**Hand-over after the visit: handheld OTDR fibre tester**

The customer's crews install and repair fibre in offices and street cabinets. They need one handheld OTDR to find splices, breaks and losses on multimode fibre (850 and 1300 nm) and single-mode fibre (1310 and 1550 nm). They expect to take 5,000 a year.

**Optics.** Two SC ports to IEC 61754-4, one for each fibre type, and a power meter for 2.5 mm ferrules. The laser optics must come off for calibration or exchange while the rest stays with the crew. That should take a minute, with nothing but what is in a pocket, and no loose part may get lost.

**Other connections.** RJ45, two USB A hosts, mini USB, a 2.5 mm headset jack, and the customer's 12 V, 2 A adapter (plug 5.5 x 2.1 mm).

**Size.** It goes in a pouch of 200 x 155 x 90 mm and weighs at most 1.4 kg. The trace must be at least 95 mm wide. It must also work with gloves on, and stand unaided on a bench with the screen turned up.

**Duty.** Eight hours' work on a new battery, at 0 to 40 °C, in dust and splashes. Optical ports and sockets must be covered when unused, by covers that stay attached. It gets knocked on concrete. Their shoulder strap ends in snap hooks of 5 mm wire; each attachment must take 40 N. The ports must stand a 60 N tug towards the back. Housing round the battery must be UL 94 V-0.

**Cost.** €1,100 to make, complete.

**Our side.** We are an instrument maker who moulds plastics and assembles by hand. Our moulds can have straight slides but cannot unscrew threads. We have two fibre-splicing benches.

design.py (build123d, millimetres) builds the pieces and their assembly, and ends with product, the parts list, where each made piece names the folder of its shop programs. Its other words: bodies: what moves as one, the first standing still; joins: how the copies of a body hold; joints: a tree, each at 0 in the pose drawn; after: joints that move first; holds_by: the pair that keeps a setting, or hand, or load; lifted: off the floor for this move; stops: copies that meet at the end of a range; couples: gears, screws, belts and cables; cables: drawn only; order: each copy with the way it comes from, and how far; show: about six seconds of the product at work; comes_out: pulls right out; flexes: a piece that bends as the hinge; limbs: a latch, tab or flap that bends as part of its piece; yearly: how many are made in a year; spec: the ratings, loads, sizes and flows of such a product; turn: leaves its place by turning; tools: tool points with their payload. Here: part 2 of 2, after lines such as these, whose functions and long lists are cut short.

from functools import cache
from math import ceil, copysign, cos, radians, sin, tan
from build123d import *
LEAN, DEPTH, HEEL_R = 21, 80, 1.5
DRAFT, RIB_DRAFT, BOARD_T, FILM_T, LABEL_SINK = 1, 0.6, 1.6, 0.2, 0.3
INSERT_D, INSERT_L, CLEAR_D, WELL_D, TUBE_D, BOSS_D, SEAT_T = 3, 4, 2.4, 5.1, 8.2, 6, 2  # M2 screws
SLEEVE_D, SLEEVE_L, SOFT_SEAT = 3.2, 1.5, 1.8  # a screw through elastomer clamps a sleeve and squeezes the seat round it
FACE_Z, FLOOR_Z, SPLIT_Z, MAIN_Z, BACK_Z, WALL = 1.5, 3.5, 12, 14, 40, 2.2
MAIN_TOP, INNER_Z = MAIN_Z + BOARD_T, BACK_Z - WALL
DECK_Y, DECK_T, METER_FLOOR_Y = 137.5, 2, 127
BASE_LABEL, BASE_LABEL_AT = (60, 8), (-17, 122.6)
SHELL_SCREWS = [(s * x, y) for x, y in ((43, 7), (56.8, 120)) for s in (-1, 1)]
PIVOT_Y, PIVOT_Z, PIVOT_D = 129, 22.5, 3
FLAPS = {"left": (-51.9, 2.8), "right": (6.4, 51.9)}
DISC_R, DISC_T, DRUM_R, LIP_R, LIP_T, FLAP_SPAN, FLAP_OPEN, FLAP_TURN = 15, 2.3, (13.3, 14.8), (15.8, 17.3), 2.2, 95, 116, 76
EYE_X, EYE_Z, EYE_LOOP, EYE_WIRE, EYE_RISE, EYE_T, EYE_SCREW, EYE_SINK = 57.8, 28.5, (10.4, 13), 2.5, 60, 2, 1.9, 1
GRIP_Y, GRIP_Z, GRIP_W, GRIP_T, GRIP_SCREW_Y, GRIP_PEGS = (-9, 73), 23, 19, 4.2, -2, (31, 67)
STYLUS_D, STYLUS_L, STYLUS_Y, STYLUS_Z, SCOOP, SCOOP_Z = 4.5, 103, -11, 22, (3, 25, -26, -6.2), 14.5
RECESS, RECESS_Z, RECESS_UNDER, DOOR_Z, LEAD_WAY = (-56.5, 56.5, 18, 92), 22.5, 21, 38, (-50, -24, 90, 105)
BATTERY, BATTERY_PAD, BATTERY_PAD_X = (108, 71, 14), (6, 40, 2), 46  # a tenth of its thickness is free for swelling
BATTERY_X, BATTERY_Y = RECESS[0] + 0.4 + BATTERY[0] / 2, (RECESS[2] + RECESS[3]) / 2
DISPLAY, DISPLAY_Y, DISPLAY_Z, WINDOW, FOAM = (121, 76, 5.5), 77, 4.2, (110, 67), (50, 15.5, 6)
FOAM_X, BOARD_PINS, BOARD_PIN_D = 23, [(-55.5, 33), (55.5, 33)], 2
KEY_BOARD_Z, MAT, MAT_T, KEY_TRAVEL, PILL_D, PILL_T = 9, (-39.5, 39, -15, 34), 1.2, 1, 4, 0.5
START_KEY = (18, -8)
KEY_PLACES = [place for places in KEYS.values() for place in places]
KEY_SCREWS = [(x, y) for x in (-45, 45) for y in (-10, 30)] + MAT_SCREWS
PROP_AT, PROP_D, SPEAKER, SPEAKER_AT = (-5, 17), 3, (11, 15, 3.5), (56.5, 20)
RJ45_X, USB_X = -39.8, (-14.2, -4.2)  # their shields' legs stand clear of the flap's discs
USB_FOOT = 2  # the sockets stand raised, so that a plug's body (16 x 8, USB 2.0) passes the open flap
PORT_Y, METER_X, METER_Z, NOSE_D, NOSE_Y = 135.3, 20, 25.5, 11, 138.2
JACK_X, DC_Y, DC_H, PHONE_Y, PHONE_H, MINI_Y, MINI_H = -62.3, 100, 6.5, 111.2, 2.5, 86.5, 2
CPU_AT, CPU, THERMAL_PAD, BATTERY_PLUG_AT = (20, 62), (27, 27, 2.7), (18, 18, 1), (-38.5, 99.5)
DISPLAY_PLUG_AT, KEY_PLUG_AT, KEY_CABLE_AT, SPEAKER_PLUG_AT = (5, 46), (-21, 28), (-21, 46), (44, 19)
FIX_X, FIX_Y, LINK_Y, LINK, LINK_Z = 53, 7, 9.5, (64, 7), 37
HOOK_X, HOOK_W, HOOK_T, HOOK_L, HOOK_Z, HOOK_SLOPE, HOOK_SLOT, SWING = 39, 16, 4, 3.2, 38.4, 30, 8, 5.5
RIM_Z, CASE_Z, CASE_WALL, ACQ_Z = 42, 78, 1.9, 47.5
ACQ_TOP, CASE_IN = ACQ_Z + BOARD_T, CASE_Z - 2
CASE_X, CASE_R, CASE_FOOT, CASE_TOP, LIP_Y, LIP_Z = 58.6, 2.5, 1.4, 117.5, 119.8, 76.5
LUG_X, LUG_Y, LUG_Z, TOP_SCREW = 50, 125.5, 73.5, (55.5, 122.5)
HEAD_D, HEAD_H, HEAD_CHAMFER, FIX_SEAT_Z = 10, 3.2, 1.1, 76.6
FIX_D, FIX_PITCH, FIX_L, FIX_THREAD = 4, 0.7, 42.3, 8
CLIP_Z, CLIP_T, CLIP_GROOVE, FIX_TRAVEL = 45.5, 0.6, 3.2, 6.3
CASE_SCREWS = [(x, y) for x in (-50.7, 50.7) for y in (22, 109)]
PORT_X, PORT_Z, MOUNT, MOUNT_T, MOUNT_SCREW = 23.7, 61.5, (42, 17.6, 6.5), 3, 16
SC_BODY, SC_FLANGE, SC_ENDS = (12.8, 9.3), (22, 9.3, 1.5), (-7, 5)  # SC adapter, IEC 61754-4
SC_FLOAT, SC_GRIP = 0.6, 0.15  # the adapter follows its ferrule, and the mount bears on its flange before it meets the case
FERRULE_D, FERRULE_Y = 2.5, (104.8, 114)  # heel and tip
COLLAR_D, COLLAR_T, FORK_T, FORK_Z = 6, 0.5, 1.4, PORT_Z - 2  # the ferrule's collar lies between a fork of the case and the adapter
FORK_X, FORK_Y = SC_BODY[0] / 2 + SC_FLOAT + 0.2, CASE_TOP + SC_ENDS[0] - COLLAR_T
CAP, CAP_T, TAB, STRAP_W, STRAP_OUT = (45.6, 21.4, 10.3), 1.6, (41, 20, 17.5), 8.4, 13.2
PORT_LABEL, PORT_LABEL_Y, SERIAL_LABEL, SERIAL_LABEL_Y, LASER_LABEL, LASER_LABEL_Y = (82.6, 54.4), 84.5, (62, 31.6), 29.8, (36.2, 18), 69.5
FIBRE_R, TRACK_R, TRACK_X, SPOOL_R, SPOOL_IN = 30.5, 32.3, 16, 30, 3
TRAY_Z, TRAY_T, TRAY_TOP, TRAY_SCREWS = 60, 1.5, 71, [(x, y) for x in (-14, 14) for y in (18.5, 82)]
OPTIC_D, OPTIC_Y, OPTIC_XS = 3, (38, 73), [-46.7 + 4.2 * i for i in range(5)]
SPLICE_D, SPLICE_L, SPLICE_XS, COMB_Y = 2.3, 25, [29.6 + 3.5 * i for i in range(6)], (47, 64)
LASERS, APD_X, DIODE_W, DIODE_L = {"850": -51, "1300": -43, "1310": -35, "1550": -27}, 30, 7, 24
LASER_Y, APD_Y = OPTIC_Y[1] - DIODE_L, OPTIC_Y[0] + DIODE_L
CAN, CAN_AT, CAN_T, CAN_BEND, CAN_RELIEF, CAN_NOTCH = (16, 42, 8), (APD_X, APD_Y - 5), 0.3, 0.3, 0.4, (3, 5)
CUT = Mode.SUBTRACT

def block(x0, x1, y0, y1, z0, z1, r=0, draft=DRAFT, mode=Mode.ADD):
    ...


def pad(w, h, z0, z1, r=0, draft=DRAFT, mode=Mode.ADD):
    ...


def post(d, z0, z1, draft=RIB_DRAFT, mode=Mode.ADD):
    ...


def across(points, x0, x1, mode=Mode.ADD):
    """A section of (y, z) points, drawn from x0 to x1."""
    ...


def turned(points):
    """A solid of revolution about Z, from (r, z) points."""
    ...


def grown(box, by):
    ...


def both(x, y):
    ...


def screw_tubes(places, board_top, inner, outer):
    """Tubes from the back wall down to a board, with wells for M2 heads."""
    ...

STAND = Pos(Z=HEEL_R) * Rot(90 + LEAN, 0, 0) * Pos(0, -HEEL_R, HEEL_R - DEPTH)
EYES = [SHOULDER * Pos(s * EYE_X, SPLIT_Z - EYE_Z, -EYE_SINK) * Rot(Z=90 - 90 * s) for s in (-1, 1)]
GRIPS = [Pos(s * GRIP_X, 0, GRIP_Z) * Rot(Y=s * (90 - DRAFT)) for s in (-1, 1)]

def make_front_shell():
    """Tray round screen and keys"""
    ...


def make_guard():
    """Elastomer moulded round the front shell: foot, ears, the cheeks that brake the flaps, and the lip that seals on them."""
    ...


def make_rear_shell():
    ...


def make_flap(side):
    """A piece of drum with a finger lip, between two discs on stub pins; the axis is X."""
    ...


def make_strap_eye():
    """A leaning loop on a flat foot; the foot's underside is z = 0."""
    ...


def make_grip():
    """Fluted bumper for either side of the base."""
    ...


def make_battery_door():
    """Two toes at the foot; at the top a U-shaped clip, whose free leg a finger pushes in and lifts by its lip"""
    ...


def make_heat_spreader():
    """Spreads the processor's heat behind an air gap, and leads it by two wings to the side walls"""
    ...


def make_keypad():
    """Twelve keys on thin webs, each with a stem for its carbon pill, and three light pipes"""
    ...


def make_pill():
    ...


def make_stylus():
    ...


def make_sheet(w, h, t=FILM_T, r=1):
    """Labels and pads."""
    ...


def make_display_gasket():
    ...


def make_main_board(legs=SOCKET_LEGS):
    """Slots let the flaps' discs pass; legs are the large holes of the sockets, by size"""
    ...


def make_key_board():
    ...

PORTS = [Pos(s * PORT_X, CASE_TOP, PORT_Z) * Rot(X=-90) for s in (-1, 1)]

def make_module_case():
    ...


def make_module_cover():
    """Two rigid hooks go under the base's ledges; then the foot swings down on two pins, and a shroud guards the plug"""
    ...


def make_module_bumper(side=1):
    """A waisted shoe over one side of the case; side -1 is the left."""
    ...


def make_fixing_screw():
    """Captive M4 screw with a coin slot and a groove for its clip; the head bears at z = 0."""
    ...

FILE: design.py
@cache
def make_port_mount():
    """Clamps the adapter's flange where the ferrule has centred it, and gives the cap its rim"""
    w, h, high = MOUNT
    with BuildPart() as mount:
        pad(w, h, SC_GRIP, high, 1.5)
        pad(w - 3.2, h - 3.2, high, MOUNT_T, 0.6, mode=CUT)
        pad(SC_FLANGE[0] + 2 * SC_FLOAT, SC_FLANGE[1] + 2 * SC_FLOAT, SC_GRIP, SC_FLANGE[2], mode=CUT)
        pad(SC_BODY[0] + 2 * SC_FLOAT, SC_BODY[1] + 2 * SC_FLOAT, 0, MOUNT_T, draft=0, mode=CUT)
        with Locations(*both(MOUNT_SCREW, 0)):
            post(CLEAR_D, 0, MOUNT_T, 0, CUT)
    return mount.part

def strap_gap(mode=CUT):
    across([(0.85 - STRAP_OUT, -8), (1.3 - STRAP_OUT, CAP[2] - 3), (1.9 - STRAP_OUT, CAP[2] - 2.2), (-CAP[1] / 2 + 0.15, CAP[2] - 2.2), (-CAP[1] / 2 + 0.05, -8)],
           -STRAP_W, STRAP_W, mode)


@cache
def make_dust_cap():
    """Its skirt grips the mount and a tab lifts it; its strap runs straight to a barb under the case's top"""
    w, h, high = CAP
    with BuildPart() as cap:
        pad(w, h, 0.2, high, 3)
        fillet(cap.faces().sort_by(Axis.Z)[-1].edges(), 2)
        with BuildPart():  # lift tab
            block(-TAB[0] / 2 - 1, TAB[0] / 2 + 1, h / 2 - 2.6, h / 2 - 0.3, high - 2, TAB[2], draft=2)
            with BuildSketch(Plane.XZ) as tab:
                Polygon((-TAB[0] / 2, high - 2), (TAB[0] / 2, high - 2), (TAB[0] / 2, high), (TAB[1] / 2, TAB[2]), (-TAB[1] / 2, TAB[2]), (-TAB[0] / 2, high), align=None)
                fillet(tab.vertices().group_by(Axis.Y)[-1], 2)
            extrude(amount=h, both=True, mode=Mode.INTERSECT)
        with BuildPart():  # strap
            with BuildSketch(Plane.YZ) as side:
                Polygon((-STRAP_OUT - 0.3, -7), (2.5 - h / 2, -7), (2.5 - h / 2, high), (0.1 - STRAP_OUT, high), align=None)
                fillet(side.vertices().group_by(Axis.Y)[-1].sort_by(Axis.X)[0], 3)
            extrude(amount=STRAP_W, both=True)
            with BuildSketch(Plane.XZ):
                half = [(STRAP_W / 2 - 0.3, -7), (STRAP_W / 2 + 1.9, -3.3), (STRAP_W / 2 + 1.9, -2.3), (STRAP_W / 2 + 0.4, -2.3), (STRAP_W / 2, high)]
                Polygon(*half, *((-x, z) for x, z in reversed(half)), align=None)
            extrude(amount=h, both=True, mode=Mode.INTERSECT)
            strap_gap()
            pad(w, h, -8, high - 2.2, draft=0, mode=CUT)
        pad(MOUNT[0] - 0.6, MOUNT[1] - 0.6, 0, high - CAP_T, 1.4, mode=CUT)
    return cap.part


TRACK, TRAY_UNDER = (-TRACK_X, TRACK_X, *OPTIC_Y), TRAY_Z - TRAY_T
TRAY_TABS = [Pos(sx * TRACK_X, OPTIC_Y[sy > 0]) * Rot(Z=sy * (90 - sx * (90 - angle))) * Pos(TRACK_R, 0) for sx in (-1, 1) for sy in (-1, 1) for angle in (15, 50)]


def tab_windows(mode=CUT):
    with Locations(*TRAY_TABS):
        block(-6.6, 0.25, -3, 3, TRAY_UNDER, TRAY_TOP - TRAY_T, draft=RIB_DRAFT, mode=mode)


@cache
def make_fibre_tray():
    """A track for the fibres: five tubes on one straight, eleven splices on the other, and spare turns between spool and rim, under tabs"""
    low, high = OPTIC_Y
    with BuildPart() as tray:
        block(*grown(TRACK, TRACK_R + TRAY_T), TRAY_UNDER, TRAY_TOP, TRACK_R + TRAY_T, RIB_DRAFT)
        block(*grown(TRACK, TRACK_R), TRAY_Z, TRAY_TOP, TRACK_R, -RIB_DRAFT, CUT)
        with BuildPart():  # spool, open where the ports' fibres leave the track
            with Locations((0, low + SPOOL_IN), (0, high - SPOOL_IN)):
                post(2 * SPOOL_R, TRAY_Z, TRAY_TOP - 2)
                post(2 * (SPOOL_R - TRAY_T), TRAY_Z, TRAY_TOP - 2, -RIB_DRAFT, CUT)
            block(-40, 40, low - 10, high + 18, TRAY_Z, TRAY_TOP, draft=-RIB_DRAFT, mode=CUT)
            block(-18.5, 18.5, 0, low, TRAY_Z, TRAY_TOP, draft=-RIB_DRAFT, mode=CUT)
        with Locations((0, low - TRACK_R + 2.7), (0, high + TRACK_R - 2.7)):  # the diodes' tails climb through these
            pad(46, 4.4, TRAY_UNDER, TRAY_Z, 1, 0, CUT)
        for s, xs, d, rows in ((-1, OPTIC_XS, OPTIC_D, 1), (1, SPLICE_XS, SPLICE_D, 2)):  # combs
            for y in COMB_Y:
                block(s * (min(map(abs, xs)) - d / 2 - 1.4), s * (TRACK_X + TRACK_R + 0.5), y - 1.5, y + 1.5, TRAY_Z, TRAY_Z + rows * d, draft=RIB_DRAFT)
            with Locations(*((x, y) for x in xs for y in COMB_Y)):
                pad(d + 0.06, 4, TRAY_Z, TRAY_Z + rows * d, draft=-RIB_DRAFT, mode=CUT)
        with Locations(*both(PORT_X, 0)):  # cradles in which the ports' ferrules slide until their glue has set
            block(-3.1, 3.1, FERRULE_Y[0] - SC_FLOAT, FORK_Y - FORK_T - SC_FLOAT, TRAY_UNDER, TRAY_Z + OPTIC_D, draft=RIB_DRAFT)
            block(-OPTIC_D / 2 - 0.03, OPTIC_D / 2 + 0.03, FERRULE_Y[0] - 3, FORK_Y, TRAY_Z, TRAY_TOP, draft=-RIB_DRAFT, mode=CUT)
        tab_windows()
        with Locations(*TRAY_TABS):
            block(-6, 0.8, -2.5, 2.5, TRAY_TOP - TRAY_T, TRAY_TOP, 0.5)
        screw_tubes(TRAY_SCREWS, ACQ_TOP, TRAY_UNDER, TRAY_Z)
    return tray.part


def make_shield_can():
    """Four folded flanges round the photodiode and its amplifier; the fibre leaves by a notch"""
    w, h, high = CAN
    corner = CAN_BEND + CAN_T + CAN_RELIEF
    with BuildPart() as can:
        for plane, span, length in ((Plane.XZ, w, h), (Plane.YZ, h, w)):
            with BuildSketch(plane) as section:
                for inset, mode in ((0, Mode.ADD), (CAN_T, CUT)):
                    RectangleRounded(span - 2 * inset, 2 * (high - inset), CAN_BEND + CAN_T - inset, mode=mode)
                split(bisect_by=Plane.ZX)
            extrude(amount=length / 2 - corner, both=True)
        with Locations((0, h / 2)):
            pad(CAN_NOTCH[0], 2, 0, CAN_NOTCH[1], draft=0, mode=CUT)
    return can.part


def make_acquisition_board():
    with BuildPart() as board:
        with BuildSketch() as outline:
            Polygon((-47.5, 4.3), (47.5, 4.3), (47.5, 13), (55.5, 13), (55.5, 114), (-55.5, 114), (-55.5, 13), (-47.5, 13), align=None)
            fillet(outline.vertices(), 1)
            with Locations(*CASE_SCREWS, *TRAY_SCREWS):
                Circle(1.1, mode=CUT)
        extrude(amount=BOARD_T)
    return board.part


# ---------------------------------------------------------------- bought parts
def make_screw(d, length, head_d, head_h, drive):
    """A socket screw, or a tapping screw with a cross recess."""
    (tip_r, tip_l), (edge_r, edge_h) = ((0.75, 0.25), (0.2, 0.2)) if drive == "socket" else ((0.2, 1.8), (0.7, head_h / 2))
    with BuildPart() as screw:
        add(turned([(0, -length), (tip_r, -length), (d / 2, tip_l - length), (d / 2, 0), (head_d / 2, 0),
                    (head_d / 2, head_h - edge_h), (head_d / 2 - edge_r, head_h), (0, head_h)]))
        with BuildSketch(Plane.XY.offset(head_h)):
            if drive == "socket":
                RegularPolygon(0.75, 6, major_radius=False)
            else:
                Rectangle(2.2, 0.5)
                Rectangle(0.5, 2.2)
        extrude(amount=-1, mode=CUT)
    return screw.part


def make_ring(bore, d, z0, z1):
    return turned([(bore / 2, z0), (d / 2, z0), (d / 2, z1), (bore / 2, z1)])


def make_e_clip():
    with BuildPart() as clip:
        add(make_ring(CLIP_GROOVE, 7, 0, CLIP_T))
        block(0, 4, -1.35, 1.35, 0, CLIP_T, draft=0, mode=CUT)
    return clip.part


def make_rj45_jack():
    """RJ45 jack, IEC 60603-7; its face is y = 0 and its latch lies away from the board."""
    with BuildPart() as jack:
        block(-8, 8, -21.3, 0, 0, 13.5, draft=0)
        for w, y0, y1, z0, z1 in ((11.9, -13, 0, 1.4, 8.2), (6.3, -11.5, 0, 8.2, 9.8), (4.06, -2.4, 0, 9.8, 12), (6.3, -11.5, -2.4, 9.8, 12)):
            block(-w / 2, w / 2, y0, y1, z0, z1, draft=0, mode=CUT)
    return jack.part


def make_usb_socket():
    """Upright USB type A socket, 12.5 x 5.1 inside."""
    with BuildPart() as socket:
        block(-2.85, 2.85, -19, 0, 0, USB_FOOT + 14.2, draft=0)
        block(-2.55, 2.55, -9, 0, USB_FOOT + 1.35, USB_FOOT + 13.85, draft=0, mode=CUT)
        block(0.1, 1.9, -9, -0.5, USB_FOOT + 2.1, USB_FOOT + 13.1, draft=0)
    return socket.part


def make_jack(length, wide, high, axis, bore, pin=0):
    """A side socket; its face is x = 0."""
    with BuildPart() as jack:
        block(0, length, -wide / 2, wide / 2, 0, high, draft=0)
        with Locations(Pos(Z=axis) * Rot(Y=90)):
            pad(*bore, 0, length - 3, min(bore) / 2 - 0.2, 0, CUT)
            if pin:
                post(pin, 1, length - 3, 0)
    return jack.part


def make_power_meter():
    """Detector block with a metal nose for a 2.5 mm ferrule; the nose's end is y = 0."""
    with BuildPart() as meter:
        block(-9.5, 24, -33, METER_FLOOR_Y - NOSE_Y - DECK_T - 0.3, 0, 17.5, 1, 0)
        with Locations(Pos(Z=METER_Z - MAIN_TOP) * Rot(X=90)):
            post(NOSE_D, 0, 14, 0)
            post(NOSE_D - 1.4, 0, 1, 0, CUT)
            post(2.5, 0, 9, 0, CUT)
    return meter.part


def make_link_socket():
    high = LINK_Z - MAIN_TOP
    with BuildPart() as socket:
        pad(*LINK, 0, high, draft=0)
        pad(LINK[0] - 3.6, 2.2, high, high - 5, draft=0, mode=CUT)
        pad(LINK[0] - 1.6, 4.2, high, high - 1, draft=45, mode=CUT)
    return socket.part


def make_link_plug():
    low = LINK_Z + 1 - ACQ_Z
    with BuildPart() as plug:
        pad(*LINK, 0, low, draft=0)
        pad(LINK[0] - 4, 2, low, low - 4, draft=0)
        pad(LINK[0] - 4, 2, low - 4, low - 5, draft=30)
    return plug.part


def make_sc_adapter():
    """SC adapter, IEC 61754-4: mouth 9.1 x 7.5 with its key slot, and a split sleeve that is pushed over the port's 2.5 mm ferrule."""
    low, top = SC_ENDS
    with BuildPart() as adapter:
        pad(*SC_BODY, low, top, draft=0)
        pad(*SC_FLANGE[:2], 0, SC_FLANGE[2], draft=0)
        pad(9.1, 7.5, top, low + 1.2, draft=0, mode=CUT)
        block(-1.1, 1.1, 3, 5, top, top - 5.5, draft=0, mode=CUT)
        post(4.6, low, top - 5, 0)
        post(FERRULE_D, low, top - 5, 0, CUT)
        post(FERRULE_D + 1.2, low, low + 0.6, 45, CUT)
    return adapter.part


def make_ferrule():
    heel, tip = FERRULE_Y
    r, shoulder = FERRULE_D / 2, FORK_Y + COLLAR_T
    return turned([(0, heel), (OPTIC_D / 2, heel), (OPTIC_D / 2, FORK_Y), (COLLAR_D / 2, FORK_Y), (COLLAR_D / 2, shoulder), (r, shoulder),
                   (r, tip - 0.4), (r - 0.3, tip), (0, tip)])


def make_diode():
    """Coaxial laser or photodiode in its holder, lying along Y; the fibre leaves its boot."""
    with BuildPart() as diode:
        block(-DIODE_W / 2, DIODE_W / 2, 0, 7, 0, DIODE_W, draft=0)
        with Locations(Pos(Z=DIODE_W / 2) * Rot(X=-90)):
            post(5.6, 7, 14, 0)
            post(4, 14, DIODE_L, 7)
    return diode.part


def make_optic_tube():
    return turned([(0, OPTIC_Y[0]), (OPTIC_D / 2, OPTIC_Y[0]), (OPTIC_D / 2, OPTIC_Y[1]), (0, OPTIC_Y[1])])

SPLICES = [(x, TRAY_Z + (row + 0.5) * SPLICE_D) for row in (0, 1) for x in SPLICE_XS][:11]
MM_COMBINER, MM_COUPLER, SM_COMBINER, SM_COUPLER, MERGER = ((x, PORT_Z) for x in OPTIC_XS)


def at(x=0, y=0, z=0):
    return STAND * Pos(x, y, z)


def point(x, y, z):
    return [round(v, 3) for v in at(x, y, z).position]


def way(x, y, z):
    return [round(v, 5) for v in (Rot(X=90 + LEAN) * Pos(x, y, z)).position]


if __name__ == "__main__":
    flap_at = {side: at(sum(xs) / 2, PIVOT_Y, PIVOT_Z) * Rot(X=-FLAP_OPEN - FLAP_SPAN / 2) * Rot(Z=180) for side, xs in FLAPS.items()}
    short_m2, m2 = (make_screw(2, length, 3.8, 2, "socket") for length in (6, 8))
    short_screw, side_screw, long_screw = (make_screw(2.2, length, 4.2, 1.83, "tapping") for length in (6.5, 8, 9.5))
    m2_insert, sleeve = make_ring(2, INSERT_D, -INSERT_L, 0), make_ring(CLEAR_D, SLEEVE_D, 0, SLEEVE_L)
    foam, diode, tube, cap = make_sheet(*FOAM), make_diode(), make_optic_tube(), make_dust_cap()
    splice = make_ring(1, SPLICE_D, (sum(OPTIC_Y) - SPLICE_L) / 2, (sum(OPTIC_Y) + SPLICE_L) / 2)
    along_y = lambda x, z: at(x, 0, z) * Rot(X=-90)
    assembly = Compound(children=[
        STAND * make_front_shell(),  # Front shell-1
        STAND * make_guard(),  # Guard-1
        STAND * make_rear_shell(),  # Rear shell-1
        flap_at["left"] * make_flap("left"),  # Left flap-1
        flap_at["right"] * make_flap("right"),  # Right flap-1
        *[STAND * eye * make_strap_eye() for eye in EYES],  # Strap eye
        *[STAND * grip * make_grip() for grip in GRIPS],  # Side grip
        *[STAND * grip * Pos(0, GRIP_SCREW_Y, SLEEVE_L) * side_screw for grip in GRIPS],  # Side screw
        *[STAND * grip * Pos(0, GRIP_SCREW_Y) * sleeve for grip in GRIPS],  # Sleeve
        *[at(x, y, KEY_BOARD_Z + BOARD_T) * short_screw for x, y in KEY_SCREWS],  # Short screw
        at(0, DISPLAY_Y, FLOOR_Z) * make_display_gasket(),  # Display gasket-1
        at(0, DISPLAY_Y, DISPLAY_Z) * make_sheet(*DISPLAY),  # Display-1
        *[at(x, DISPLAY_Y, DISPLAY_Z + DISPLAY[2]) * Rot(Z=90) * foam for x in (-FOAM_X, FOAM_X)],  # Foam pad
        STAND * make_keypad(),  # Keypad-1
        *[at(x, y) * make_pill() for x, y in KEY_PLACES],  # Contact pill
        at(z=KEY_BOARD_Z) * make_key_board(),  # Key board-1
        at(*SPEAKER_AT, FLOOR_Z) * make_sheet(*SPEAKER),  # Loudspeaker-1
        at(z=MAIN_Z) * make_main_board(),  # Main board-1
        at(*CPU_AT, MAIN_TOP) * make_sheet(*CPU),  # Processor-1
        at(*CPU_AT, MAIN_TOP + CPU[2]) * make_sheet(*THERMAL_PAD),  # Thermal pad-1
        STAND * make_heat_spreader(),  # Heat spreader-1
        at(RJ45_X, PORT_Y, MAIN_TOP) * make_rj45_jack(),  # RJ45 jack-1
        *[at(x, PORT_Y, MAIN_TOP) * make_usb_socket() for x in USB_X],  # USB socket
        at(JACK_X, DC_Y, MAIN_TOP) * make_jack(14.4, 9, 11, DC_H, (6.3, 6.3), 2),  # DC socket-1
        at(JACK_X, PHONE_Y, MAIN_TOP) * make_jack(12, 5, 5, PHONE_H, (2.6, 2.6)),  # Headset socket-1
        at(JACK_X, MINI_Y, MAIN_TOP) * make_jack(9, 7.7, 4, MINI_H, (3.1, 6.9)),  # Mini USB socket-1
        at(METER_X, NOSE_Y, MAIN_TOP) * make_power_meter(),  # Power meter-1
        at(0, LINK_Y, MAIN_TOP) * make_link_socket(),  # Module socket-1
        *[at(x, y, MAIN_Z) * m2_insert for x, y in SHELL_SCREWS],  # Insert
        *[at(x, y, MAIN_TOP + SEAT_T) * m2 for x, y in SHELL_SCREWS],  # Screw
        *[at(x, y, BACK_Z) * make_ring(4, 5, -6, 0) for x, y in both(FIX_X, FIX_Y)],  # Fixing insert
        at(BATTERY_X, BATTERY_Y, RECESS_Z) * make_sheet(*BATTERY, 3),  # Battery-1
        at(BATTERY_X + BATTERY[0] / 2, BATTERY_Y, RECESS_Z + FOAM[1] / 2) * Rot(Y=90) * Rot(Z=90) * foam,  # Foam pad-3
        *[at(BATTERY_X + x, y, RECESS_Z + BATTERY[2]) * make_sheet(*BATTERY_PAD) for x, y in both(BATTERY_PAD_X, BATTERY_Y)],  # Battery pad
        STAND * make_battery_door(),  # Battery door-1
        at(-STYLUS_L / 2, STYLUS_Y, STYLUS_Z) * Rot(Y=90) * make_stylus(),  # Stylus-1
        at(*BASE_LABEL_AT, BACK_Z - LABEL_SINK) * make_sheet(*BASE_LABEL),  # Base label-1

        STAND * make_module_cover(),  # Module cover-1
        STAND * make_module_case(),  # Module case-1
        STAND * make_module_bumper(-1),  # Left bumper-1
        STAND * make_module_bumper(1),  # Right bumper-1
        at(z=ACQ_Z) * make_acquisition_board(),  # Acquisition board-1
        at(0, LINK_Y, ACQ_Z) * make_link_plug(),  # Module plug-1
        at(LASERS["850"], LASER_Y, ACQ_TOP) * diode,  # Laser 850-1
        at(LASERS["1300"], LASER_Y, ACQ_TOP) * diode,  # Laser 1300-1
        at(LASERS["1310"], LASER_Y, ACQ_TOP) * diode,  # Laser 1310-1
        at(LASERS["1550"], LASER_Y, ACQ_TOP) * diode,  # Laser 1550-1
        at(APD_X, APD_Y, ACQ_TOP) * Rot(Z=180) * diode,
        at(*CAN_AT, ACQ_TOP) * Rot(Z=180) * make_shield_can(),  # Shield can-1
        STAND * make_fibre_tray(),  # Fibre tray-1
        *[along_y(*place) * tube for place in (MM_COUPLER, MERGER)],  # Multimode coupler
        along_y(*SM_COUPLER) * tube,  # Single-mode coupler-1
        along_y(*MM_COMBINER) * tube,  # Multimode combiner-1
        along_y(*SM_COMBINER) * tube,  # Single-mode combiner-1
        *[along_y(*place) * splice for place in SPLICES],  # Splice sleeve
        *[along_y(x, z) * make_ferrule() for x, z in both(PORT_X, PORT_Z)],  # Port ferrule
        *[at(x, y, ACQ_Z) * m2_insert for x, y in TRAY_SCREWS + CASE_SCREWS],  # Insert
        *[at(x, y, ACQ_TOP + SEAT_T) * m2 for x, y in TRAY_SCREWS + CASE_SCREWS],  # Screw
        *[at(x, y, LUG_Z) * m2_insert for x, y in both(*TOP_SCREW)],  # Insert
        *[at(x, y, LUG_Z + SLEEVE_L + 0.3) * short_m2 for x, y in both(*TOP_SCREW)],  # Bumper screw
        *[at(x, y, LUG_Z) * sleeve for x, y in both(*TOP_SCREW)],  # Sleeve
        *[at(x, y, LUG_Z + SLEEVE_L) * make_ring(2.2, 5, 0, 0.3) for x, y in both(*TOP_SCREW)],  # Washer
        *[STAND * port * make_sc_adapter() for port in PORTS],  # SC adapter
        *[STAND * port * make_port_mount() for port in PORTS],  # Port mount
        *[STAND * port * Pos(x, 0, MOUNT_T) * long_screw for port in PORTS for x in (-MOUNT_SCREW, MOUNT_SCREW)],  # Mount screw
        *[STAND * eye * Pos(EYE_SCREW, 0, EYE_T) * long_screw for eye in EYES],  # Mount screw
        STAND * PORTS[0] * cap,  # Multimode cap-1
        STAND * PORTS[1] * cap,  # Single-mode cap-1
        *[at(x, y, FIX_SEAT_Z) * Rot(Z=x / FIX_X * 8) * make_fixing_screw() for x, y in both(FIX_X, FIX_Y)],  # Fixing screw
        *[at(x, y, CLIP_Z) * Rot(Z=-90) * make_e_clip() for x, y in both(FIX_X, FIX_Y)],  # E-clip
        at(0, PORT_LABEL_Y, CASE_Z - LABEL_SINK) * make_sheet(*PORT_LABEL),  # Port label-1
        at(0, SERIAL_LABEL_Y, CASE_Z - LABEL_SINK) * make_sheet(*SERIAL_LABEL),  # Serial label-1
        at(0, LASER_LABEL_Y, CASE_Z - LABEL_SINK + FILM_T) * make_sheet(*LASER_LABEL, r=1.8),  # Laser label-1
    ])


UP, BACK, FRONT, LEFT, RIGHT = (0, 1, 0), (0, 0, 1), (0, 0, -1), (-1, 0, 0), (1, 0, 0)


def copies(name, first, last):
    return [f"{name}-{i}" for i in range(first, last + 1)]


def turn(start, finish, y):
    """The two corners of a half turn at the track's top or bottom, from one (x, z) place on a straight to another."""
    return [(x, y, z) for x, z in (start, finish)]


def lap(start, splice, finish):
    """Over the top, down through a splice, and round the bottom."""
    return turn(start, SPLICES[splice], CROWN_Y[1]) + turn(SPLICES[splice], finish, CROWN_Y[0])


def fibre(corners, start=OPTIC_Y[1], end=OPTIC_Y[0]):
    """A buffered fibre in the module that starts and ends along Y, with every corner rounded to FIBRE_R."""
    line = FilletPolyline((corners[0][0], start, corners[0][2]), *corners, (corners[-1][0], end, corners[-1][2]), radius=FIBRE_R)
    steps = ceil(line.length / 15)
    return {"d": 0.9, "finish": "yellow plastic", "through": [["module", point(*line @ (i / steps)), way(*line % (i / steps))] for i in range(steps + 1)]}


def cores(d, colours, pitch, *stations):
    """Wires side by side in the base through (place, heading) stations; pitch is the (x, y) step from one to the next."""
    steps = [i - (len(colours) - 1) / 2 for i in range(len(colours))]
    return [{"d": d, "finish": f"{colour} plastic", "through": [["base", point(x + i * pitch[0], y + i * pitch[1], z), way(*heading)] for (x, y, z), heading in stations]}
            for i, colour in zip(steps, colours)]


def put(names, heading=BACK, travel=45):
    return {"put": [names] if isinstance(names, str) else names, "from": way(*heading), "travel": travel}


def made(folder, material, finish, **more):
    return {"folder": folder, "material": material, "finish": finish, **more}


def bought(name, finish, material, grams):
    return {"bought": name, "finish": finish, "material": material, "grams": grams}


VIOLET, GREY, WHITE = "#3f3b66 plastic", "#787973 plastic", "#ecebe0 plastic"
CROWN_Y, BOOT_Z, SPARE_TURN = (OPTIC_Y[0] - FIBRE_R - 0.5, OPTIC_Y[1] + FIBRE_R + 0.5), ACQ_TOP + DIODE_W / 2, (OPTIC_XS[1], TRAY_Z + 6)
SWING_AT, DRAW_OFF = point(0, CASE_TOP, BACK_Z), Vector(0, -cos(radians(HOOK_SLOPE)), sin(radians(HOOK_SLOPE)))
LASER_COPIES = [f"Laser {nm}-1" for nm in LASERS]
SOCKETS = ["Processor-1", "RJ45 jack-1", "USB socket-1", "USB socket-2", "DC socket-1", "Headset socket-1", "Mini USB socket-1", "Power meter-1", "Module socket-1"]
OPTICS = [*copies("Multimode coupler", 1, 2), "Single-mode coupler-1", "Multimode combiner-1", "Single-mode combiner-1"]
SPLICE_COPIES, FERRULES = copies("Splice sleeve", 1, len(SPLICES)), copies("Port ferrule", 1, 2)
BATTERY_PADS = ["Foam pad-3", *copies("Battery pad", 1, 2)]
PILLS = copies("Contact pill", 1, len(KEY_PLACES))
CAPS, BUMPERS = ["Multimode cap-1", "Single-mode cap-1"], ["Left bumper-1", "Right bumper-1"]
UNSCREWED, CAP_OPEN, KEY_SWING = 360 * FIX_TRAVEL / FIX_PITCH, 150, 2
KEY_ARM = KEY_TRAVEL / radians(KEY_SWING)
MODULE = ["Module cover-1", "Module case-1", *BUMPERS, "Acquisition board-1", "Module plug-1", *LASER_COPIES, "Photodiode-1", "Shield can-1", "Fibre tray-1",
          *OPTICS, *FERRULES, *SPLICE_COPIES, *copies("Insert", 5, 14), *copies("Screw", 5, 12), *copies("Bumper screw", 1, 2), *copies("Washer", 1, 2), *copies("Sleeve", 3, 4),
          *copies("SC adapter", 1, 2), *copies("Port mount", 1, 2), *copies("Mount screw", 1, 4), "Port label-1", "Serial label-1", "Laser label-1"]

product = {
    "name": "Handheld modular OTDR fibre tester",
    "yearly": 5000,
    "pieces": {
        "Front shell": made("front_shell", "PC-ABS V0", VIOLET),
        "Guard": made("guard", "TPE", "#6f7577 plastic"),
        "Rear shell": made("rear_shell", "PC-ABS V0", VIOLET),
        "Left flap": made("left_flap", "PC-ABS", VIOLET),
        "Right flap": made("right_flap", "PC-ABS", VIOLET),
        "Strap eye": made("strap_eye", "zinc", "#3f3b66 paint"),
        "Side grip": made("side_grip", "TPE", GREY),
        "Display gasket": made("display_gasket", "foam", "black foam"),
        "Foam pad": made("foam_pad", "foam", "black foam"),
        "Battery pad": made("battery_pad", "foam", "black foam"),
        "Thermal pad": made("thermal_pad", "rubber", "#d9a0a0 plastic"),  # self-adhesive acrylic gap filler: no silicone oil near the optics
        "Heat spreader": made("heat_spreader", "aluminium 5052-H32", "aluminium"),
        "Keypad": made("keypad", "silicone", "light grey plastic"),
        "Key board": made("key_board", "FR4", "green"),
        "Main board": made("main_board", "FR4", "green"),
        "Battery door": made("battery_door", "PC-ABS V0", "light grey plastic"),
        "Stylus": made("stylus", "ABS", "light grey plastic"),
        "Base label": made("base_label", "PET", WHITE),
        "Module cover": made("module_cover", "PC-ABS", VIOLET),
        "Module case": made("module_case", "PC-ABS", VIOLET),
        "Left bumper": made("left_bumper", "TPE", GREY),
        "Right bumper": made("right_bumper", "TPE", GREY),
        "Acquisition board": made("acquisition_board", "FR4", "green"),
        "Shield can": made("shield_can", "nickel silver", "nickel silver"),
        "Fibre tray": made("fibre_tray", "ABS", "black plastic"),
        "Port mount": made("port_mount", "PC-ABS", VIOLET),
        "Multimode cap": made("dust_cap", "TPE", "#f78602 plastic"),
        "Single-mode cap": made("dust_cap", "TPE", "#6a6d76 plastic"),
        "Fixing screw": made("fixing_screw", "cold-heading steel C10C", "blackened steel",
                             threads=[{"male": True, "d": FIX_D, "pitch": FIX_PITCH, "from": [0, 0, FIX_THREAD - FIX_L], "to": [0, 0, -FIX_L]}]),
        "Port label": made("port_label", "PET", WHITE),
        "Serial label": made("serial_label", "PET", WHITE),
        "Laser label": made("laser_label", "PET", "#ece31c plastic"),
        "Display": bought("5 inch TFT touch display 800 x 480 with backlight driver, 5 V 1 W", "#14181f plastic", "glass", 85),
        "Loudspeaker": bought("loudspeaker 15 x 11, 8 ohm 0.5 W, with adhesive ring", "black plastic", "plastic", 2),
        "Battery": bought("lithium-polymer battery pack 7.4 V 6 Ah in a shrink sleeve, with protection and thermistor", "#b8bcc2 plastic", "plastic", 225),
        "Processor": bought("processor chip BGA 27 x 27, 1.2 V 1.3 W", "black plastic", "plastic", 4),
        "RJ45 jack": bought("shielded RJ45 jack with magnetics, HR911105A", "nickel", "brass", 5),
        "USB socket": bought("USB type A socket, upright, raised type with its axis 9.6 over the board", "nickel", "brass", 2),
        "DC socket": bought("DC socket 5.5 x 2.1, 12 V 3 A", "black plastic", "plastic", 2),
        "Headset socket": bought("headset socket 2.5 mm", "black plastic", "plastic", 1),
        "Mini USB socket": bought("mini USB type B socket", "nickel", "brass", 1),
        "Power meter": bought("optical power meter head with two solder tabs, 2.5 mm push-pull, 3.3 V 0.05 W", "nickel", "brass", 25),
        "Module socket": bought("floating board-to-board socket, 2 x 30 way, float 0.8", "black plastic", "plastic", 9),
        "Module plug": bought("board-to-board plug, 2 x 30 way, long earth contacts and two short presence contacts", "black plastic", "plastic", 6),
        **{f"Laser {nm}": bought(f"pulsed laser diode {nm} nm with fibre tail, 0.02 W mean, in a holder with two solder tabs", "stainless steel", "stainless steel", 4) for nm in LASERS},
        "Photodiode": bought("extended-range InGaAs avalanche photodiode, 800 to 1700 nm, breakdown 45 to 65 V, with fibre tail, in a holder with two solder tabs", "stainless steel", "stainless steel", 4),
        **{f"{mode} {kind}": bought(f"{mode.lower()} fibre {kind} {rating} in a tube 3 x 35", "stainless steel", "stainless steel", 1)
           for mode, pair in (("Multimode", "850/1300 nm"), ("Single-mode", "1310/1550 nm")) for kind, rating in (("coupler", "50:50"), ("combiner", pair))},
        "Contact pill": bought("conductive carbon pill 4 x 0.5", "black rubber", "silicone", 0.01),
        "Sleeve": bought("spacer sleeve 2.4 x 3.2 x 1.5", "brass", "brass", 0.05),
        "SC adapter": bought("exchangeable SC fibre adapter with zirconia sleeve", "nickel", "zinc", 6),
        "Port ferrule": bought("polished zirconia ferrule 2.5 mm in a steel holder with a collar, with fibre tail", "stainless steel", "stainless steel", 0.5),
        "Splice sleeve": bought("fusion splice protection sleeve 2.3 x 25", "clear", "plastic", 0.2),
        "Screw": {"bought": "ISO4762 M2x8"},
        "Bumper screw": {"bought": "ISO4762 M2x6", "finish": "blackened steel"},
        "Washer": {"bought": "ISO7089 M2"},
        "Insert": {"bought": "INSERT M2x4"},
        "Fixing insert": {"bought": "INSERT M4x6"},
        "Short screw": {"bought": "TAPPING 2.2x6.5"},
        "Side screw": {"bought": "TAPPING 2.2x8"},
        "Mount screw": {"bought": "TAPPING 2.2x9.5"},
        "E-clip": {"bought": "DIN6799 3.2"},
    },
    "bodies": {"base": ["Rear shell-1"], "left flap": ["Left flap-1"], "right flap": ["Right flap-1"], "module": MODULE,
               "multimode cap": CAPS[:1], "single-mode cap": CAPS[1:],
               "left screw": ["Fixing screw-1", "E-clip-1"], "right screw": ["Fixing screw-2", "E-clip-2"]},

    "joins": [
        ["Guard-1", "Front shell-1", "overmould"], ["Loudspeaker-1", "Front shell-1", "glue"], ["Display gasket-1", "Front shell-1", "glue"],
        ["Battery door-1", "Rear shell-1", "snap"], ["Stylus-1", "Rear shell-1", "snap"], ["Base label-1", "Rear shell-1", "glue"],
        *([pad_copy, "Display-1", "glue"] for pad_copy in copies("Foam pad", 1, 2)),
        *([pad_copy, "Battery-1", "glue"] for pad_copy in BATTERY_PADS),
        ["Heat spreader-1", "Rear shell-1", "glue"], ["Thermal pad-1", "Processor-1", "glue"],
        *([socket, "Main board-1", "solder"] for socket in SOCKETS),
        # The inserts are knurled and melted in, not pressed cold
        *([name, "Rear shell-1", "press"] for name in copies("Fixing insert", 1, 2)),
        *([name, "Front shell-1", "press"] for name in copies("Insert", 1, 4)),
        *([name, "Module cover-1", "press"] for name in copies("Insert", 5, 12)),
        *([name, "Module case-1", "press"] for name in copies("Insert", 13, 14)),
        *([name, "Rear shell-1", "snap"] for name in copies("Side grip", 1, 2)),
        *(["Keypad-1", pill, "overmould"] for pill in PILLS),
        *([name, "Acquisition board-1", "solder"] for name in ["Module plug-1", "Photodiode-1", "Shield can-1", *LASER_COPIES]),
        *([name, "Fibre tray-1", "glue"] for name in OPTICS + FERRULES + SPLICE_COPIES),
        *([name, "Module case-1", "snap"] for name in CAPS + BUMPERS),
        *([f"E-clip-{i}", f"Fixing screw-{i}", "snap"] for i in (1, 2)),
        ["Port label-1", "Module case-1", "glue"], ["Serial label-1", "Module case-1", "glue"], ["Laser label-1", "Port label-1", "glue"],
    ],
    "joints": [
        *({"name": f"{side} flap", "type": "hinge", "on": "base", "moves": f"{side} flap", "at": point(sum(xs) / 2, PIVOT_Y, PIVOT_Z), "axis": [1, 0, 0],
           "range": [0, FLAP_TURN], "holds_by": [f"{side.title()} flap-1", "Guard-1"]} for side, xs in FLAPS.items()),
        # With its screws loose the module's foot swings out until plug and pins are free; then it is drawn off its hooks
        {"name": "module", "type": "turn-slide", "on": "base", "moves": "module", "at": SWING_AT, "about": [-1, 0, 0], "axis": way(*DRAW_OFF),
         "range": {"turn": [0, SWING], "slide": [0, 20]}, "comes_out": True, "lifted": True, "holds_by": ["Fixing screw-1", "Module case-1"],
         "after": {"left screw.turn": UNSCREWED, "right screw.turn": UNSCREWED, "module.turn": SWING}},
        *({"name": f"{side} screw", "type": "turn-slide", "on": "module", "moves": f"{side} screw", "at": point(x, FIX_Y, FIX_SEAT_Z), "axis": way(0, 0, 1),
           "lifted": True, "range": {"slide": [0, FIX_TRAVEL], "turn": [0, UNSCREWED]}} for side, x in (("left", -FIX_X), ("right", FIX_X))),
        # A cap's strap bends along its length, not at one line; the mount holds the cap shut, and the hand or the plug holds it open
        *({"name": name[:-2].lower(), "type": "hinge", "on": "module", "moves": name[:-2].lower(), "flexes": name, "axis": [1, 0, 0], "range": [0, CAP_OPEN],
           "at": point(s * PORT_X, CASE_TOP + 2.7, PORT_Z + STRAP_OUT - 0.4), "holds_by": [name, f"Port mount-{i}"]} for i, s, name in zip((1, 2), (-1, 1), CAPS)),
    ],
    "stops": [
        *({"joint": f"{side} flap", "at": angle, "between": [f"{side.title()} flap-1", other]} for side in FLAPS for angle, other in ((0, "Front shell-1"), (FLAP_TURN, "Rear shell-1"))),
        {"joint": "start key", "at": KEY_SWING, "between": [PILLS[0], "Key board-1"]},
        {"joint": "module.turn", "at": 0, "between": ["Module cover-1", "Rear shell-1"]},
        *({"joint": f"{side} screw.slide", "at": FIX_TRAVEL, "between": [f"E-clip-{i}", "Module case-1"]} for i, side in ((1, "left"), (2, "right"))),
    ],
    "couples": [{"follows": f"{side} screw.slide", "drive": f"{side} screw.turn", "ratio": FIX_PITCH / 360, "between": [f"Fixing insert-{i}", f"Fixing screw-{i}"]}
                for i, side in ((1, "left"), (2, "right"))],
    "limbs": [
        {"name": "start key", "of": "Keypad-1", "at": point(START_KEY[0], START_KEY[1] + KEY_ARM, KEY_BOARD_Z - KEY_TRAVEL / 2), "axis": [-1, 0, 0], "range": [0, KEY_SWING], "with": PILLS[:1],
         "box": [[START_KEY[0] - 11.2, START_KEY[1] - 3.4, 0], [START_KEY[0] + 11.2, START_KEY[1] + 3.4, KEY_BOARD_Z - 0.5]]},
    ],
    "cables": [
        # Each run has its splice: lasers to combiners, combiners to couplers, couplers to ports, both returns to the merging coupler.
        *(fibre(lap((x, BOOT_Z), 6 + i, (MM_COMBINER, SM_COMBINER)[i // 2])) for i, x in enumerate(LASERS.values())),
        fibre(lap(MM_COMBINER, 0, MM_COUPLER)), fibre(lap(SM_COMBINER, 1, SM_COUPLER)),
        fibre(lap(MM_COUPLER, 3, (-PORT_X, PORT_Z)), end=FERRULE_Y[0]),
        fibre(lap(SM_COUPLER, 5, (-15, PORT_Z)) + [(-15, 60, PORT_Z), (PORT_X, 78, PORT_Z)], end=FERRULE_Y[0]),
        fibre(lap(MERGER, 2, MM_COUPLER)), fibre(lap(MERGER, 4, SM_COUPLER)),
        fibre(turn((APD_X, BOOT_Z), SPARE_TURN, CROWN_Y[0]) + lap(SPARE_TURN, 10, MERGER), start=OPTIC_Y[0]),
        *cores(1.2, ("black", "white", "red"), (3, 0), ((BATTERY_PLUG_AT[0], BATTERY_Y + BATTERY[1] / 2, 35), UP), ((*BATTERY_PLUG_AT, 29), FRONT), ((*BATTERY_PLUG_AT, MAIN_TOP), FRONT)),
        *cores(0.6, ("red", "black", "white", "blue"), (1, 0), ((DISPLAY_PLUG_AT[0], DISPLAY_PLUG_AT[1] + 14, DISPLAY_Z + DISPLAY[2]), (0, -1, 1)), ((*DISPLAY_PLUG_AT, MAIN_Z), (0, -1, 1))),
        *cores(0.6, ("red", "black", *["white"] * 6), (1, 0), ((*KEY_PLUG_AT, KEY_BOARD_Z + BOARD_T), (0, 1, 1)), ((*KEY_CABLE_AT, MAIN_Z), (0, 1, 1))),
        *cores(0.6, ("red", "black"), (0, 1), ((*SPEAKER_AT, FLOOR_Z + SPEAKER[2]), BACK), ((SPEAKER_PLUG_AT[0] + 6, SPEAKER_PLUG_AT[1], 12.3), LEFT),
               ((*SPEAKER_PLUG_AT, KEY_BOARD_Z + BOARD_T), (-1, 0, -1))),
    ],
    "order": [
        {"group": "keypad", "steps": [{"put": PILLS}, put("Keypad-1", FRONT)]},
        {"put": ["Front shell-1"]}, put("Guard-1", FRONT), put(copies("Insert", 1, 4)), put(["Display gasket-1", "Loudspeaker-1"]), put("@keypad"),
        put(["Display-1", "Key board-1"]), put(copies("Short screw", 1, 6) + copies("Foam pad", 1, 2)), put(["Left flap-1", "Right flap-1"]),
        {"group": "main board", "steps": [{"put": ["Main board-1"]}, put(SOCKETS), put("Thermal pad-1")]},
        put("@main board"),
        {"group": "rear shell", "steps": [
            {"put": ["Rear shell-1"]}, put(copies("Fixing insert", 1, 2) + ["Base label-1"]), put("Heat spreader-1", FRONT),
            put(copies("Strap eye", 1, 2), UP), put(copies("Mount screw", 5, 6), UP)]},
        put("@rear shell"), put(copies("Screw", 1, 4)), put("Side grip-1", LEFT), put("Side grip-2", RIGHT),
        put("Sleeve-1", LEFT), put("Sleeve-2", RIGHT), put("Side screw-1", LEFT), put("Side screw-2", RIGHT),
        {"group": "battery", "steps": [{"put": ["Battery-1"]}, put(BATTERY_PADS[0], RIGHT), put(BATTERY_PADS[1:])]},
        put("@battery"), put("Stylus-1"),
        {"put": ["Battery door-1"], "turn": {"at": point(0, RECESS[2], INNER_Z), "axis": [1, 0, 0], "angle": 15}, "path": [way(0, 2.6, 0.8), way(0, 0, 40)]},
        {"group": "optics", "steps": [
            {"put": ["Acquisition board-1"]}, put("Module plug-1", FRONT), put(["Photodiode-1", *LASER_COPIES]), put("Shield can-1")]},
        {"group": "case", "steps": [
            {"put": ["Module case-1"]}, put(copies("Insert", 13, 14) + ["Port label-1", "Serial label-1"]), put("Laser label-1"),
            put(copies("Fixing screw", 1, 2), travel=60), {"put": copies("E-clip", 1, 2), "path": [way(0, 12, 0), way(0, 0, -30)]}]},
        # All fibres are spliced and stowed on the open tray. The ferrules are laid last, a little forward, in slow epoxy;
        # once the case is shut the adapters go over them and push their collars back onto the forks, and there the epoxy sets
        {"group": "module", "steps": [
            {"put": ["Module cover-1"]}, put(copies("Insert", 5, 12)), put("@optics"), put("Fibre tray-1"), put(copies("Screw", 5, 8) + OPTICS),
            put(SPLICE_COPIES[:6]), put(SPLICE_COPIES[6:]), put(FERRULES), put("@case", travel=60), put(copies("Screw", 9, 12)),
            put(copies("SC adapter", 1, 2), UP), put(copies("Port mount", 1, 2), UP), put(copies("Mount screw", 1, 4), UP), put(CAPS, UP),
            put(BUMPERS), put(copies("Sleeve", 3, 4)), put(copies("Washer", 1, 2)), put(copies("Bumper screw", 1, 2))]},
        {"put": ["@module"], "turn": {"at": SWING_AT, "axis": [-1, 0, 0], "angle": SWING}, "path": [way(*DRAW_OFF * 15), way(0, 0, 40)]},
    ],
    "show": [
        {"move": {"single-mode cap": CAP_OPEN, "multimode cap": CAP_OPEN}, "seconds": 1},
        {"move": {"start key": KEY_SWING}, "seconds": 0.3}, {"move": {"start key": 0}, "seconds": 0.2}, {"light": True, "seconds": 1},
        {"move": {"single-mode cap": 0, "multimode cap": 0, "left flap": FLAP_TURN, "right flap": FLAP_TURN}, "seconds": 1.2},
        {"move": {"left screw.turn": UNSCREWED, "right screw.turn": UNSCREWED}, "seconds": 1.3},
        {"move": {"module.turn": SWING}, "seconds": 0.5}, {"move": {"module.slide": 20}, "seconds": 0.7},
    ],
    "spec": {
        "size": [138, None, None], "volts": 12, "watts": 5.3, "run_hours": 8,
        "mates": [["RJ45 jack-1", "RJ45 jack"]],
        "loads": [{"on": eye, "newtons": 40, "way": way(*UP)} for eye in copies("Strap eye", 1, 2)]
                 + [{"on": "Module case-1", "newtons": 60, "way": way(*BACK), "at": point(0, CASE_TOP, PORT_Z)}],  # a tug at the ports
        # The hand grips the module by its bumpers, both screws release it, and its foot is pulled back before it leaves its hooks
        "swap": {"pull": way(0, 0, 1), "grip": "Module case-1", "release": "left screw", "tools": True, "undo": copies("Fixing screw", 1, 2)},
    },
}
